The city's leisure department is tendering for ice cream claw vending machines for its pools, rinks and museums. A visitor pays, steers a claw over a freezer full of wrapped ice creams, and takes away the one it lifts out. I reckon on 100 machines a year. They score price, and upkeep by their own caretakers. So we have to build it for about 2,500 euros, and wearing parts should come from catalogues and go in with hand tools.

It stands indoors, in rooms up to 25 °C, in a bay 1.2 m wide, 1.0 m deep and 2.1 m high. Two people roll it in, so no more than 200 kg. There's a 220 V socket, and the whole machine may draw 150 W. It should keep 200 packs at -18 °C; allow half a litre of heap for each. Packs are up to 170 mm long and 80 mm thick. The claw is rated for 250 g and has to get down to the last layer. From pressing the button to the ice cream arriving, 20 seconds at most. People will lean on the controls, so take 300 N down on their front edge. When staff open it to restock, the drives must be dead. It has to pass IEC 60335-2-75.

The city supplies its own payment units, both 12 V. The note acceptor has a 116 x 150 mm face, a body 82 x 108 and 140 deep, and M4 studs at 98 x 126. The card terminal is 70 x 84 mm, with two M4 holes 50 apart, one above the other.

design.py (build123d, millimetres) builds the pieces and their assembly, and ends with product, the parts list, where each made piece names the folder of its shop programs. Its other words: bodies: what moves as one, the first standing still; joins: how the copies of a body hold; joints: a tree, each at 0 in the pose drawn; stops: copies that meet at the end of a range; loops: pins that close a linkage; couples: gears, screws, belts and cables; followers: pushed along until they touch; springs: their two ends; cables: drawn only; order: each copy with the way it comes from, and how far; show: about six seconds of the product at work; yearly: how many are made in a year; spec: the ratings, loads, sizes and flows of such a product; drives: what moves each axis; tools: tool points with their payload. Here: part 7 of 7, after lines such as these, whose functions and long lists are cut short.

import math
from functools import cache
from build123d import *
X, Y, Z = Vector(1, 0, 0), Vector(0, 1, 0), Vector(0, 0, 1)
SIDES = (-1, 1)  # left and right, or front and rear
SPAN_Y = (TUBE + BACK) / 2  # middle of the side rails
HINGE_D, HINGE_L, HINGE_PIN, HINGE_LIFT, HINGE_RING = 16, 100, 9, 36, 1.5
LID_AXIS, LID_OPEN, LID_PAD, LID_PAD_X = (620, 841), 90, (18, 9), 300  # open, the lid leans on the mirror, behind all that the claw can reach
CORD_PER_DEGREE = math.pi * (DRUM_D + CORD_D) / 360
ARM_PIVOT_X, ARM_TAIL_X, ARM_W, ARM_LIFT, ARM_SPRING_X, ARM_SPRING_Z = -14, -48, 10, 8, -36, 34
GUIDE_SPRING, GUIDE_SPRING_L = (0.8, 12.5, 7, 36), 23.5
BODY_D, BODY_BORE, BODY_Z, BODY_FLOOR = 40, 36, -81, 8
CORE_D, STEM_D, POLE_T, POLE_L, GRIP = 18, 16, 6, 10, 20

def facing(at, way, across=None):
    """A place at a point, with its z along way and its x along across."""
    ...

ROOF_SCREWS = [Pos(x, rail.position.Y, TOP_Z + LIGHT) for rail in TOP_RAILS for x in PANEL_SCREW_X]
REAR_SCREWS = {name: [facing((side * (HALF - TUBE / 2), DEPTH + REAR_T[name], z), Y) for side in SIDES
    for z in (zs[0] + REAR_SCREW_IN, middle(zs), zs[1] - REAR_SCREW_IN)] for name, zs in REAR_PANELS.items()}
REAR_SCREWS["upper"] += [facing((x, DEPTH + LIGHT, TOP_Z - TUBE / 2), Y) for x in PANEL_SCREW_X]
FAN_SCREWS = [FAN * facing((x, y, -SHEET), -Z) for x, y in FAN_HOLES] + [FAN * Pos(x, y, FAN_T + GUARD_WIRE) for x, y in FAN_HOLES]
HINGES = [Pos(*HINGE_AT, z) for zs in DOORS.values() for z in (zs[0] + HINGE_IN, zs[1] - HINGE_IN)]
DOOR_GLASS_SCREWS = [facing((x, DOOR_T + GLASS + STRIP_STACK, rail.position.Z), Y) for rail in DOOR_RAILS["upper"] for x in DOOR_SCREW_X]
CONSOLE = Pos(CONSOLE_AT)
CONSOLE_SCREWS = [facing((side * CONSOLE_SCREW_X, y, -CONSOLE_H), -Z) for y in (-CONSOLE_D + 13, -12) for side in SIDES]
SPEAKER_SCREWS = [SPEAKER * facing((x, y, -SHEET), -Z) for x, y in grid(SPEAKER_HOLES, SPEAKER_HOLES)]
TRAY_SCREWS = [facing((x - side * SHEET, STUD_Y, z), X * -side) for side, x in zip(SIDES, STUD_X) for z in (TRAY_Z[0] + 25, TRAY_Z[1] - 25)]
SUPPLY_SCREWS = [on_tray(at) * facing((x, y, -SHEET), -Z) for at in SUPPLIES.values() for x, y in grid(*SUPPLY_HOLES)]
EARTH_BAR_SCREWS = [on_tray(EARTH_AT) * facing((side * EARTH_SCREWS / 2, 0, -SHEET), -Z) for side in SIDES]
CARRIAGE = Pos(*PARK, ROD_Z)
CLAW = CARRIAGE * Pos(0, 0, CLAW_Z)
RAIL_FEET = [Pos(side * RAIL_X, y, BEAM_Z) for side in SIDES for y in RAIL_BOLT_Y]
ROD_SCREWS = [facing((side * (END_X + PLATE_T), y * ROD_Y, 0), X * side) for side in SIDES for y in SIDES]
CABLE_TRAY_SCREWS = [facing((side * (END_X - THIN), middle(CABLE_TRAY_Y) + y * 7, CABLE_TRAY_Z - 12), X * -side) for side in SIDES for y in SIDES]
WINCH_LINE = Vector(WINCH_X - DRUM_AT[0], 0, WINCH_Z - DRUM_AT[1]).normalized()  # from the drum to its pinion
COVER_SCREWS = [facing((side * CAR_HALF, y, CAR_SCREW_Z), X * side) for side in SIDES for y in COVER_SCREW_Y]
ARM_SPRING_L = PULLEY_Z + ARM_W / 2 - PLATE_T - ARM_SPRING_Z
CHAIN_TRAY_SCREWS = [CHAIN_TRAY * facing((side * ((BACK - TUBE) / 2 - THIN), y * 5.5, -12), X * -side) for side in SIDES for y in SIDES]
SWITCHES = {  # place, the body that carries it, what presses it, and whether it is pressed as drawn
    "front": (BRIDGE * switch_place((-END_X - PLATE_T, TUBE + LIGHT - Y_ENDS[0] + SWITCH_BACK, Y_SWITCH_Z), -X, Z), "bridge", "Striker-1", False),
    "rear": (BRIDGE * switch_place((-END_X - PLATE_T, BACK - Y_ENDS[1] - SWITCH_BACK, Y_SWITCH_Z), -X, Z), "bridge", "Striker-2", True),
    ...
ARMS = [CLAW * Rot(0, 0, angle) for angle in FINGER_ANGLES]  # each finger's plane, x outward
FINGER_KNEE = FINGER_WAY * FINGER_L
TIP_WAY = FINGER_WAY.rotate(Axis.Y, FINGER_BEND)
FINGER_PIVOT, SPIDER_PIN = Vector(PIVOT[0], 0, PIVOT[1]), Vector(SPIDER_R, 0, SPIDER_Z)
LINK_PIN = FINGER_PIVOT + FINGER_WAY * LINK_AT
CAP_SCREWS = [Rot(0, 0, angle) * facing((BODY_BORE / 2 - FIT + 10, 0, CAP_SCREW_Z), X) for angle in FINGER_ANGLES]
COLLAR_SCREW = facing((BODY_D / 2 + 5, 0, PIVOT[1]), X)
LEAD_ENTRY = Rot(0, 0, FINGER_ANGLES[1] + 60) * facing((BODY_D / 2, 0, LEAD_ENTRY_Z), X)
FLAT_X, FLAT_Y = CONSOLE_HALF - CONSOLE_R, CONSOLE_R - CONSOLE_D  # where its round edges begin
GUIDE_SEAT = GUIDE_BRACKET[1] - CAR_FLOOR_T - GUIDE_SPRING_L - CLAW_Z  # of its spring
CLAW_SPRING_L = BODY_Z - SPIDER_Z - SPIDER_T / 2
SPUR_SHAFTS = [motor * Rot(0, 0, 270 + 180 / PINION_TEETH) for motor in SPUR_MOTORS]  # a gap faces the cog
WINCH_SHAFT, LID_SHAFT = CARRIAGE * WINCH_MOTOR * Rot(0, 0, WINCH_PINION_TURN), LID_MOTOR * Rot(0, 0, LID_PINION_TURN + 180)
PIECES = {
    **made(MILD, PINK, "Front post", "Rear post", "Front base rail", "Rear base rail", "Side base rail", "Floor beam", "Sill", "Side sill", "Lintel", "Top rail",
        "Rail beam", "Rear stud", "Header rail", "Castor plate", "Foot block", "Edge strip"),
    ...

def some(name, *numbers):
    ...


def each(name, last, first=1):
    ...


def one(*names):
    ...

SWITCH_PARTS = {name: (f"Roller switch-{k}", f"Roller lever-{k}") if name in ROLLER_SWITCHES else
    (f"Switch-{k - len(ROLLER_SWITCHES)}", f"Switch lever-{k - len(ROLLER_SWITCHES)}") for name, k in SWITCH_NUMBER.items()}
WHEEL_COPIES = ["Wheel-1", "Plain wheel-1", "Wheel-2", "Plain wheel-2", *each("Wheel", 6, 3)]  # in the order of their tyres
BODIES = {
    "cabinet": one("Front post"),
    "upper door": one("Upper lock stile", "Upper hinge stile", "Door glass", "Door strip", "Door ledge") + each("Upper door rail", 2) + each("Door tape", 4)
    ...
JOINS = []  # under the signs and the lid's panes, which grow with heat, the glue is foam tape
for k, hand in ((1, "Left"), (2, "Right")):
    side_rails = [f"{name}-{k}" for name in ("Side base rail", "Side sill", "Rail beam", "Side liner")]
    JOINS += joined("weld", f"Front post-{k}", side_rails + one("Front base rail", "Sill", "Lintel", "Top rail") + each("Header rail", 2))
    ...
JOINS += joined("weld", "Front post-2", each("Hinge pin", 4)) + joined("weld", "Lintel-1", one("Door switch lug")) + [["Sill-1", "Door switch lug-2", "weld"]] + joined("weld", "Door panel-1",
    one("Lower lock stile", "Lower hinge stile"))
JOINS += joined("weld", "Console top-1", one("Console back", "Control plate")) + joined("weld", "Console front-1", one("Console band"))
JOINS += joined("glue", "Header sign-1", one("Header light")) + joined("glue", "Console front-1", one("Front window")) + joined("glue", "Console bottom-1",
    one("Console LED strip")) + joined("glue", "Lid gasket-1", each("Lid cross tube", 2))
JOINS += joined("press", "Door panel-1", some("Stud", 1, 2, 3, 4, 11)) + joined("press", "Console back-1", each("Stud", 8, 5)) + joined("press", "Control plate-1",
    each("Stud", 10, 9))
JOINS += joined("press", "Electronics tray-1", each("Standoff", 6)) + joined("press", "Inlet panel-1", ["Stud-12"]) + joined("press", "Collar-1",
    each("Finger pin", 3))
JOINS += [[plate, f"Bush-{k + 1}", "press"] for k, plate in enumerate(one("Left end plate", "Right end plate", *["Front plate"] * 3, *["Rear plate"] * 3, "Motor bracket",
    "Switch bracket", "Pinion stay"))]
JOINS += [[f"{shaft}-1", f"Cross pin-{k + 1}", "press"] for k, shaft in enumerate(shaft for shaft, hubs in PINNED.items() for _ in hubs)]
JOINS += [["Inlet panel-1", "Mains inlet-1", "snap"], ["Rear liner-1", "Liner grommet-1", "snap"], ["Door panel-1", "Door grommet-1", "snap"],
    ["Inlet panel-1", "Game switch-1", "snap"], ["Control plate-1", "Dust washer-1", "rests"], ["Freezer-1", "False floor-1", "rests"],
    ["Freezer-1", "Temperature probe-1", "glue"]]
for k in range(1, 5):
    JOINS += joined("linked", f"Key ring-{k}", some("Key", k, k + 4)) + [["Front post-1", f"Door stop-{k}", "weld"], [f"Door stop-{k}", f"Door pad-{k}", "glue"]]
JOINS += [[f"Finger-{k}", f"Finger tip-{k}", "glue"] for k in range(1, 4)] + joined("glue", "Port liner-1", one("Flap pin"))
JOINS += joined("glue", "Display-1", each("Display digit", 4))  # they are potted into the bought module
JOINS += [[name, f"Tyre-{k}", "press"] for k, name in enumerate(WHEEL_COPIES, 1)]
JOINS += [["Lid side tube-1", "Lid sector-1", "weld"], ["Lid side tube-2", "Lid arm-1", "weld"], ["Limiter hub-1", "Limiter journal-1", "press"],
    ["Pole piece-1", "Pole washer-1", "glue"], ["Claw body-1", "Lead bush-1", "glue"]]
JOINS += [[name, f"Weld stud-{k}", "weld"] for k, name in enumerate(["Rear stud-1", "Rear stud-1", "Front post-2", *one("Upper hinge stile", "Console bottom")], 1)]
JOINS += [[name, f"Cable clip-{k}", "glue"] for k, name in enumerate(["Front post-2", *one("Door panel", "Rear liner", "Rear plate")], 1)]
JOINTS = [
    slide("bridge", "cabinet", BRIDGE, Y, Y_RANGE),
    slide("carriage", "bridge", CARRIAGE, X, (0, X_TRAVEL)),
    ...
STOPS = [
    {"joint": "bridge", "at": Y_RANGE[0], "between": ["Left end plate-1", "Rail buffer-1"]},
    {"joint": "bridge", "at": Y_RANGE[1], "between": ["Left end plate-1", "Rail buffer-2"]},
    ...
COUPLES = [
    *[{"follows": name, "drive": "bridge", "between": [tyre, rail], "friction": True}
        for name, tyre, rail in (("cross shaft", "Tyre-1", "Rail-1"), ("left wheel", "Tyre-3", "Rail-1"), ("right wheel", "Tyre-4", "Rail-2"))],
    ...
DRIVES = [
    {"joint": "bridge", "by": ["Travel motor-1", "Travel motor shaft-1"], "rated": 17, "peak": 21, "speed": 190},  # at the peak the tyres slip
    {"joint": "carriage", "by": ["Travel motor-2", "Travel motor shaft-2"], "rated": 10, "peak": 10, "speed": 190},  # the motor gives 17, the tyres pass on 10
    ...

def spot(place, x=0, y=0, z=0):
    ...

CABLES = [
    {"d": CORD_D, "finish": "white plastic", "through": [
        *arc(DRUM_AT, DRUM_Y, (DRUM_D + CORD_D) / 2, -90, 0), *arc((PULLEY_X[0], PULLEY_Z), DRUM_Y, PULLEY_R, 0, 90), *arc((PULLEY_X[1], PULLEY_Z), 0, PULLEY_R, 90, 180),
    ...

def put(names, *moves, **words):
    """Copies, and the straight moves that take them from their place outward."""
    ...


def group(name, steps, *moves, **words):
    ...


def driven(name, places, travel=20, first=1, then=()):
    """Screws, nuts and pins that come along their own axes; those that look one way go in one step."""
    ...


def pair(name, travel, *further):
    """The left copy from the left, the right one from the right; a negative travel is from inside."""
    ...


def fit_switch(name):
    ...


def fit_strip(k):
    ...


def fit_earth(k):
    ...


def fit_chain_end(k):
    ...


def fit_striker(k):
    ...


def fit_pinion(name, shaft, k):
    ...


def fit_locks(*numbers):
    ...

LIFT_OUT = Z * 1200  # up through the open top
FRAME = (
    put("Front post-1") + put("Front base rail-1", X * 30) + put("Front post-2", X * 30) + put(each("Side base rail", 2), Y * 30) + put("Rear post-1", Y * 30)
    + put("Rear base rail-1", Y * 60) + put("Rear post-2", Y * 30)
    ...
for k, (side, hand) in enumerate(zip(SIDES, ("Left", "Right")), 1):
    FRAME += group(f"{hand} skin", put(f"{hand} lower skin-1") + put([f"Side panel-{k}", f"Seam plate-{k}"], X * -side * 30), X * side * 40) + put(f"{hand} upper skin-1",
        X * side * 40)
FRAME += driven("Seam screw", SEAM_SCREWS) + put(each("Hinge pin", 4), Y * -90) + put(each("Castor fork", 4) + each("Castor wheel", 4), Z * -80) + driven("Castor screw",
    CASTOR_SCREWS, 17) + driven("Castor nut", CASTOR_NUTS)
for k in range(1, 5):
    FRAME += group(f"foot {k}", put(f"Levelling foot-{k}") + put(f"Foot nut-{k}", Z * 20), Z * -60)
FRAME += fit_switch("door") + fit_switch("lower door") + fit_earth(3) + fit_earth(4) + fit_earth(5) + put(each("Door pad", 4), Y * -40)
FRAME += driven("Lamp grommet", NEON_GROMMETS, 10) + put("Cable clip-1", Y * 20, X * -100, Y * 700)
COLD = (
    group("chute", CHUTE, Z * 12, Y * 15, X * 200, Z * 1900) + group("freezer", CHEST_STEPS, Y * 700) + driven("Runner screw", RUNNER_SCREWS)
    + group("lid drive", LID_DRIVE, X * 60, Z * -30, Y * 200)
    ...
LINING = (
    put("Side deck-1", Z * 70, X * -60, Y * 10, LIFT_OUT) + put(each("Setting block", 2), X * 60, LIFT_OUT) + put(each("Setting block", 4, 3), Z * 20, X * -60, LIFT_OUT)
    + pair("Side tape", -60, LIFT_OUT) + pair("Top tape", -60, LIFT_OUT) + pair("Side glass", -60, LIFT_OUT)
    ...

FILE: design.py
CLAW_STEPS = (
    put("Claw body-1") + put("Collar-1", Z * -30) + driven("Collar screw", [COLLAR_SCREW], 10) + put("Floor washer-1", Z * 80) + put(one("Claw coil", "Plunger"), Z * 120)
    + group("pole", put("Pole piece-1") + put("Pole washer-1", Z * -10), Z * 40) + put("Claw cap-1", Z * 20) + driven("Cap screw", CAP_SCREWS, 15)
    + put("Claw spring-1", Z * -40) + put("Spider-1", Z * -20) + put("Spider screw-1", Z * -20) + put("Lead bush-1", LEAD_ENTRY.z_axis.direction * 20)
)
for k, arm in enumerate(ARMS, 1):
    out, beside = arm.x_axis.direction, arm.y_axis.direction
    CLAW_STEPS += group(f"finger {k}", put(f"Finger-{k}") + put(f"Finger tip-{k}", (arm * facing((0, 0, 0), TIP_WAY)).z_axis.direction * 20),
        out * 30) + put(f"Finger pin-{k}", beside * 20)
    CLAW_STEPS += put(f"Link-{k}", beside * 8, Z * -150) + put(some("Claw pin", 2 * k - 1, 2 * k), beside * 15) + put(some("Claw clip", 2 * k - 1, 2 * k), Z * -8)


def pulley(k):
    return group(f"pulley {k}", put(f"Pulley pin-{k}") + put(f"Pulley-{k}", Y * 20), Y * -20) + put(f"Pin screw-{k}", Y * 12)


def wheel(k, way):
    return group(f"wheel {k}", put(WHEEL_COPIES[k - 1]) + put(f"Tyre-{k}", in_place="threaded"), way)  # the tyre is stretched over a flange


def wheel_set(name, first, pins):
    return group(name, put(f"{name}-1") + wheel(first, Y * -50) + wheel(first + 1, Y * 50) + put(pins, Z * 30), Y * 30)


PULLEYS = (
    put("Pulley plate-1") + pulley(1) + group("slack arm", put("Slack arm-1") + pulley(2), Y * -20) + put("Arm pin-1", Y * -20) + put("Pin screw-3", Y * 12)
    + put("Arm spring-1", Y * -20) + fit_switch("slack")
    + put(each("Pulley post", 2), Y * 20) + put(each("Tie screw", 6, 5), Y * -20)
)
CARRIAGE_FLOOR = (
    put("Carriage floor-1") + put("Lead socket-1", Z * -20) + put("Socket nut-1", Z * 20)
    + group("top switch", put("Top switch bracket-1") + fit_switch("top"), Z * 40) + put(each("Top bracket screw", 2), Z * 12)
    + put("Guide spring-1", X * 30) + put("Guide tube-1", Z * 80) + put("Guide clip-1", X * -14, Z * -20) + put("Guide clip-2", X * -14, Z * 20)
)
REAR_PLATE = put("Rear plate-1") + put(each("Bush", 8, 6), Y * -20) + fit_switch("home") + fit_switch("far") + fit_strip(4)
CARRIAGE_STEPS = (
    put("Front plate-1") + put(each("Bush", 5, 3), Y * 20) + put(["Travel motor-2", "Travel motor shaft-2"] + one("Winch motor", "Winch motor shaft"), Y * 30)
    + put(each("Travel motor screw", 6, 4) + each("Winch motor screw", 4), Y * -12)
    + fit_pinion("Pinion-2", SPUR_SHAFTS[1], 2) + fit_pinion("Winch pinion-1", WINCH_SHAFT, 3) + put(each("Tie rod", 2), Y * 20) + put(each("Tie screw", 2), Y * -20)
    + wheel_set("Drive axle", 5, each("Cross pin", 5, 4)) + wheel_set("Idle axle", 7, each("Cross pin", 8, 7))
    + group("carriage floor", CARRIAGE_FLOOR, Z * -70) + put(each("Carriage screw", 2), Y * -12)
    + group("drum", put("Drum shaft-1") + put("Drum-1", Y * -110) + put("Cross pin-9", WINCH_LINE * -30), Y * 160)
    + put(["Cog-2", "Cog-3"], Y * -30) + put("Cross pin-6", Z * -25) + put("Cross pin-10", WINCH_LINE * -25)
    + group("rear plate", REAR_PLATE, Y * 90)
    + put(each("Tie screw", 4, 3) + each("Carriage screw", 4, 3), Y * 20)
    + group("pulleys", PULLEYS, Z * 66, X * 150) + put(each("Tie screw", 8, 7), Y * 20) + put("Cable clip-4", Y * -20) + fit_chain_end(4) + put("Carriage cover-1", Y * -170)
    + driven("Cover screw", COVER_SCREWS, 12) + group("claw", CLAW_STEPS, Z * -30) + put("Lead plug-1", Z * -20)
)


def bridge_end(k, hand):
    out = X * SIDES[k - 1]
    idler = put(f"Wheel stud-{k}") + wheel(k + 2, out * -60) + put(f"Stud spacer-{k}", out * -30)
    return put(f"{hand} end plate-1") + put(f"Bush-{k}", out * 20) + group(f"idler {k}", idler, out * 20) + put(f"Stud screw-{k}", out * -15) + fit_striker(k + 2)


LEFT_END = (bridge_end(1, "Left") + put(one("Travel motor", "Travel motor shaft"), X * 30) + put(each("Travel motor screw", 3), X * -12)
    + fit_pinion("Pinion-1", SPUR_SHAFTS[0], 1) + fit_switch("front") + fit_switch("rear") + fit_strip(3))
GANTRY = (
    group("carriage", CARRIAGE_STEPS) + put(each("Bridge rod", 2), X * 150) + put(each("Rod buffer", 2), X * -10) + put(each("Rod buffer", 4, 3), X * 10)
    + group("left end", LEFT_END, X * -70) + group("right end", bridge_end(2, "Right"), X * 30) + driven("Rod screw", ROD_SCREWS) + put("Cable tray-1", Y * -40, Z * 100)
    + fit_chain_end(3) + driven("Cable tray screw", CABLE_TRAY_SCREWS, 7, then=[Y * -30, Z * 100])
    + put("Cross shaft-1", X * 1000) + put("Cog-1", X * -60) + wheel(1, X * -40) + put("Wheel spacer-1", X * 60) + wheel(2, X * 40) + put(each("Cross pin", 3), Z * -30)
    + put(each("Rail", 2), Y * -600)
)
CRANE = put(each("Rail spacer", 4), Z * 300) + put(each("Rail buffer", 4), Z * 300) + group("gantry", GANTRY, Z * 700)
for k, foot in enumerate(RAIL_FEET, 1):
    CRANE += put(f"Rail screw-{k}", Z * -100, Y * math.copysign(60, SPAN_Y - foot.position.Y), X * math.copysign(100, -foot.position.X))
CRANE += (
    fit_striker(1) + fit_striker(2) + put("Chain tray-1", Z * 200) + driven("Chain screw", CHAIN_TRAY_SCREWS, 10, 9, then=[X * 22, Z * 200]) + fit_chain_end(1)
    + put("Chain arm-1", Z * 150) + put(each("Chain screw", 14, 13), X * 10, Z * 150) + fit_chain_end(2)
    + put("Gantry plug-1", Z * -30, X * 200, Y * -300, LIFT_OUT) + put(each("Plug screw", 2), Z * -30, X * 200, Y * -300, LIFT_OUT)
)


def door_frame(name, k):
    return put(f"{name} lock stile-1") + put(each(f"{name} door rail", 2), X * 30) + put(f"{name} hinge stile-1", X * 30) + put(each("Hinge socket", k + 1, k), Y * -30)


UPPER_DOOR_STEPS = (
    door_frame("Upper", 1) + put("Weld stud-4", Y * 20) + fit_earth(6) + put(each("Door tape", 2), Y * 20) + put("Door glass-1", Y * 30)
    + put(each("Door tape", 4, 3) + each("Glass sleeve", 14, 9), Y * 20) + group("door ledge", put("Door ledge-1") + put(each("Setting block", 8, 7), Y * -20), Y * 20)
    + put("Door strip-1", Y * 20) + driven("Door glass screw", DOOR_GLASS_SCREWS) + fit_locks(1, 2)
)
CONTROL_PLATE = put("Control plate-1") + put(each("Stud", 10, 9), Z * 20)
CONSOLE_STEPS = (
    put("Console top-1") + group("control plate", CONTROL_PLATE, Z * -40) + put(one("Left console end", "Right console end"), Z * -140) + put("Console front-1", Z * -140)
    + put("Console band-1", Y * -20)
    + group("console back", put("Console back-1") + put(each("Stud", 8, 5), Y * -20), Y * 40)
    + put(each("Console corner", 2), (Z - Y) * 20) + pair("End window", -10, Z * -150) + put("Front window-1", Y * 30, Z * -130)
    + put(one("Joystick base", "Joystick lever"), Z * -200) + put(["Display-1", *each("Display digit", 4)], Z * -170) + put(each("Stud nut", 10, 9), Z * -170)
    + put(each("Joystick bolt", 4), Z * 20) + put(each("Joystick nut", 4), Z * -170) + put("Dust washer-1", Z * 50) + put("Joystick ball-1", Z * 20)
    + put(one("Play button", "Play button cap"), Z * 70) + put("Play button nut-1", Z * -170)
    + group("console bottom", put("Console bottom-1") + put("Weld stud-5", Z * 20) + fit_earth(7) + put(one("Loudspeaker", "Console LED strip"), Z * 20)
        + driven("Speaker screw", SPEAKER_SCREWS) + put(each("Speaker nut", 4), Z * 40) + put(each("Terminal screw", 6, 5), Z * -20) + fit_strip(5), Z * -40)
        + driven("Console screw", CONSOLE_SCREWS)
)
LOWER_DOOR_STEPS = (
    door_frame("Lower", 3) + group("door panel", put("Door panel-1") + put(some("Stud", 1, 2, 3, 4, 11), Y * -20), Y * 30) + put(each("Door brace", 2), Y * 30)
    + fit_locks(3, 4) + put("Door grommet-1", Y * -20)
    + group("port", put("Port liner-1") + put("Flap-1", Y * 20) + put("Flap pin-1", X * 90), Y * 30) + put(one("Note acceptor", "Note guide"), Y * -160)
    + put(each("Acceptor nut", 4), Y * 160)
    + put(one("Card reader", "Reader screen"), Y * -20) + put(each("Reader screw", 2), Y * 30) + group("console", CONSOLE_STEPS, Y * -30) 
    + put([*each("Stud nut", 8), "Cable clip-2"], Y * 30) + fit_earth(1)
)
HANGING = []
for k, (name, steps) in enumerate((("upper", UPPER_DOOR_STEPS), ("lower", LOWER_DOOR_STEPS))):
    HANGING += group(f"{name} door", steps, Z * (HINGE_LIFT + 2), Y * -300, turn={"at": HINGES[2 * k].position, "axis": Z, "angle": 100})
HANGING += put(each("Lock cam", 4), Y * 160, X * 80, Y * 600) + put(each("Cam screw", 4), Y * 700) + put(each("Key", 4), Y * -40) + put(each("Key", 8, 5),
    Y * -40) + put(each("Key ring", 4), in_place="opened")

TRAY = (
    put("Electronics tray-1") + put(each("Standoff", 6), Y * -20) + put(one("Main board", "Drive supply", "Light supply", "Tilt switch", "Earth bar", "Dimmer"), Y * 100)
    + put(each("Board screw", 6) + each("Tilt screw", 2) + each("Dimmer screw", 2), Y * 20)
    + driven("Supply screw", SUPPLY_SCREWS) + fit_strip(1) + driven("Earth bar screw", EARTH_BAR_SCREWS) + fit_strip(2)
)
INLET_PANEL = (
    put("Inlet panel-1") + put(["Stud-12", "Mains inlet-1", "Game switch-1"], Y * 40) + fit_earth(2) + put(one("Fan frame", "Fan rotor"), Y * -30) + put("Fan guard-1", Y * -20)
    + put(some("Fan nut", 1, 2, 5, 6), X * -20) + put(some("Fan nut", 3, 4, 7, 8), X * 20) + driven("Fan screw", FAN_SCREWS, 15)
)
CLOSING = (
    put("Header sign-1", Y * -80) + put("Header light-1", Y * -80) + put("Roof-1", Z * 30) + driven("Roof screw", ROOF_SCREWS)
    + group("tray", TRAY, Y * 120) + driven("Tray screw", TRAY_SCREWS)
    + group("inlet panel", INLET_PANEL, Y * 50) + group("service panel", put("Service panel-1") + put("Earth screw-1", Y * 20) + fit_earth(8), Y * 30)
    + put("Upper rear panel-1", Y * 30)
    + driven("Rear screw", [place for places in REAR_SCREWS.values() for place in places])
    + pair("Side sign", 40) + pair("Sign washer", 40) + pair("Sign screw", 40) + put(each("Edge light", 2), in_place="threaded")
    + put(each("Window light", 2) + each("Sign light", 2), in_place="threaded")  # the neon flex is bent into its place and glued
)
ORDER = FRAME + HANGING + COLD + LINING + CRANE + CLOSING

product = {
    "name": "Ice cream claw vending machine",
    "yearly": 100,
    "pieces": PIECES,
    "bodies": BODIES,
    "joins": JOINS,
    "joints": JOINTS,
    "stops": STOPS,
    "loops": [{"between": [f"link {k + 1}", f"finger {k + 1}"], "at": (arm * Pos(LINK_PIN)).position, "axis": arm.y_axis.direction} for k, arm in enumerate(ARMS)],
    "couples": COUPLES,
    "followers": [{"joint": "guide tube", "between": ["Guide tube-1", "Claw cap-1"], "toward": -1},
        *[{"joint": f"{name} switch", "between": [SWITCH_PARTS[name][1], presser], "toward": -1} for name, (_, _, presser, _) in SWITCHES.items()]],
    "springs": [
        {"copy": "Claw spring-1", "from": ["plunger", (CLAW * Pos(0, 0, BODY_Z - CLAW_SPRING_L)).position], "to": ["claw", (CLAW * Pos(0, 0, BODY_Z)).position]},
        {"copy": "Guide spring-1", "from": ["guide tube", spot(CLAW, z=GUIDE_SEAT)], "to": ["carriage", spot(CLAW, z=GUIDE_SEAT + GUIDE_SPRING_L)]},
        {"copy": "Arm spring-1", "from": ["carriage", (CARRIAGE * Pos(ARM_SPRING_X, 0, ARM_SPRING_Z)).position],
            "to": ["slack arm", (CARRIAGE * Pos(ARM_SPRING_X, 0, ARM_SPRING_Z + ARM_SPRING_L)).position]},
    ],
    "drives": DRIVES,
    "tools": [{"on": "Spider-1", "at": (CLAW * Pos(0, 0, FINGER_PIVOT.Z + FINGER_KNEE.Z)).position,
        "payload_kg": 0.25}],  # the portion lies in the three fingers, which the spider holds shut
    "cables": CABLES,
    "order": ORDER,
    "show": [
        {"move": {"lid": LID_OPEN, "bridge": -230}, "seconds": 1.1},
        {"move": {"carriage": 400}, "seconds": 0.8},
        {"move": {"drum": 760 / CORD_PER_DEGREE}, "seconds": 0.9},
        {"move": {"grip": GRIP}, "seconds": 0.3},
        {"move": {"drum": 0}, "seconds": 0.9},
        {"move": {"carriage": 0}, "seconds": 0.8},
        {"move": {"bridge": 0}, "seconds": 0.6},
        {"move": {"bridge": -95}, "seconds": 0.4},  # forward over the chute, clear of its rear wall
        {"move": {"grip": 0}, "seconds": 0.3},
        {"move": {"lid": 0, "bridge": 0}, "seconds": 0.8},
    ],
    "spec": {
        "grams": 150000, "size": [1050, None, 1850], "volts": 220, "watts": 150,
        "loads": [{"on": "Console top-1", "newtons": 300, "way": -Z, "at": (CONSOLE * Pos(0, FLAT_Y, 0)).position}],  # a buyer leans on it
    },
}
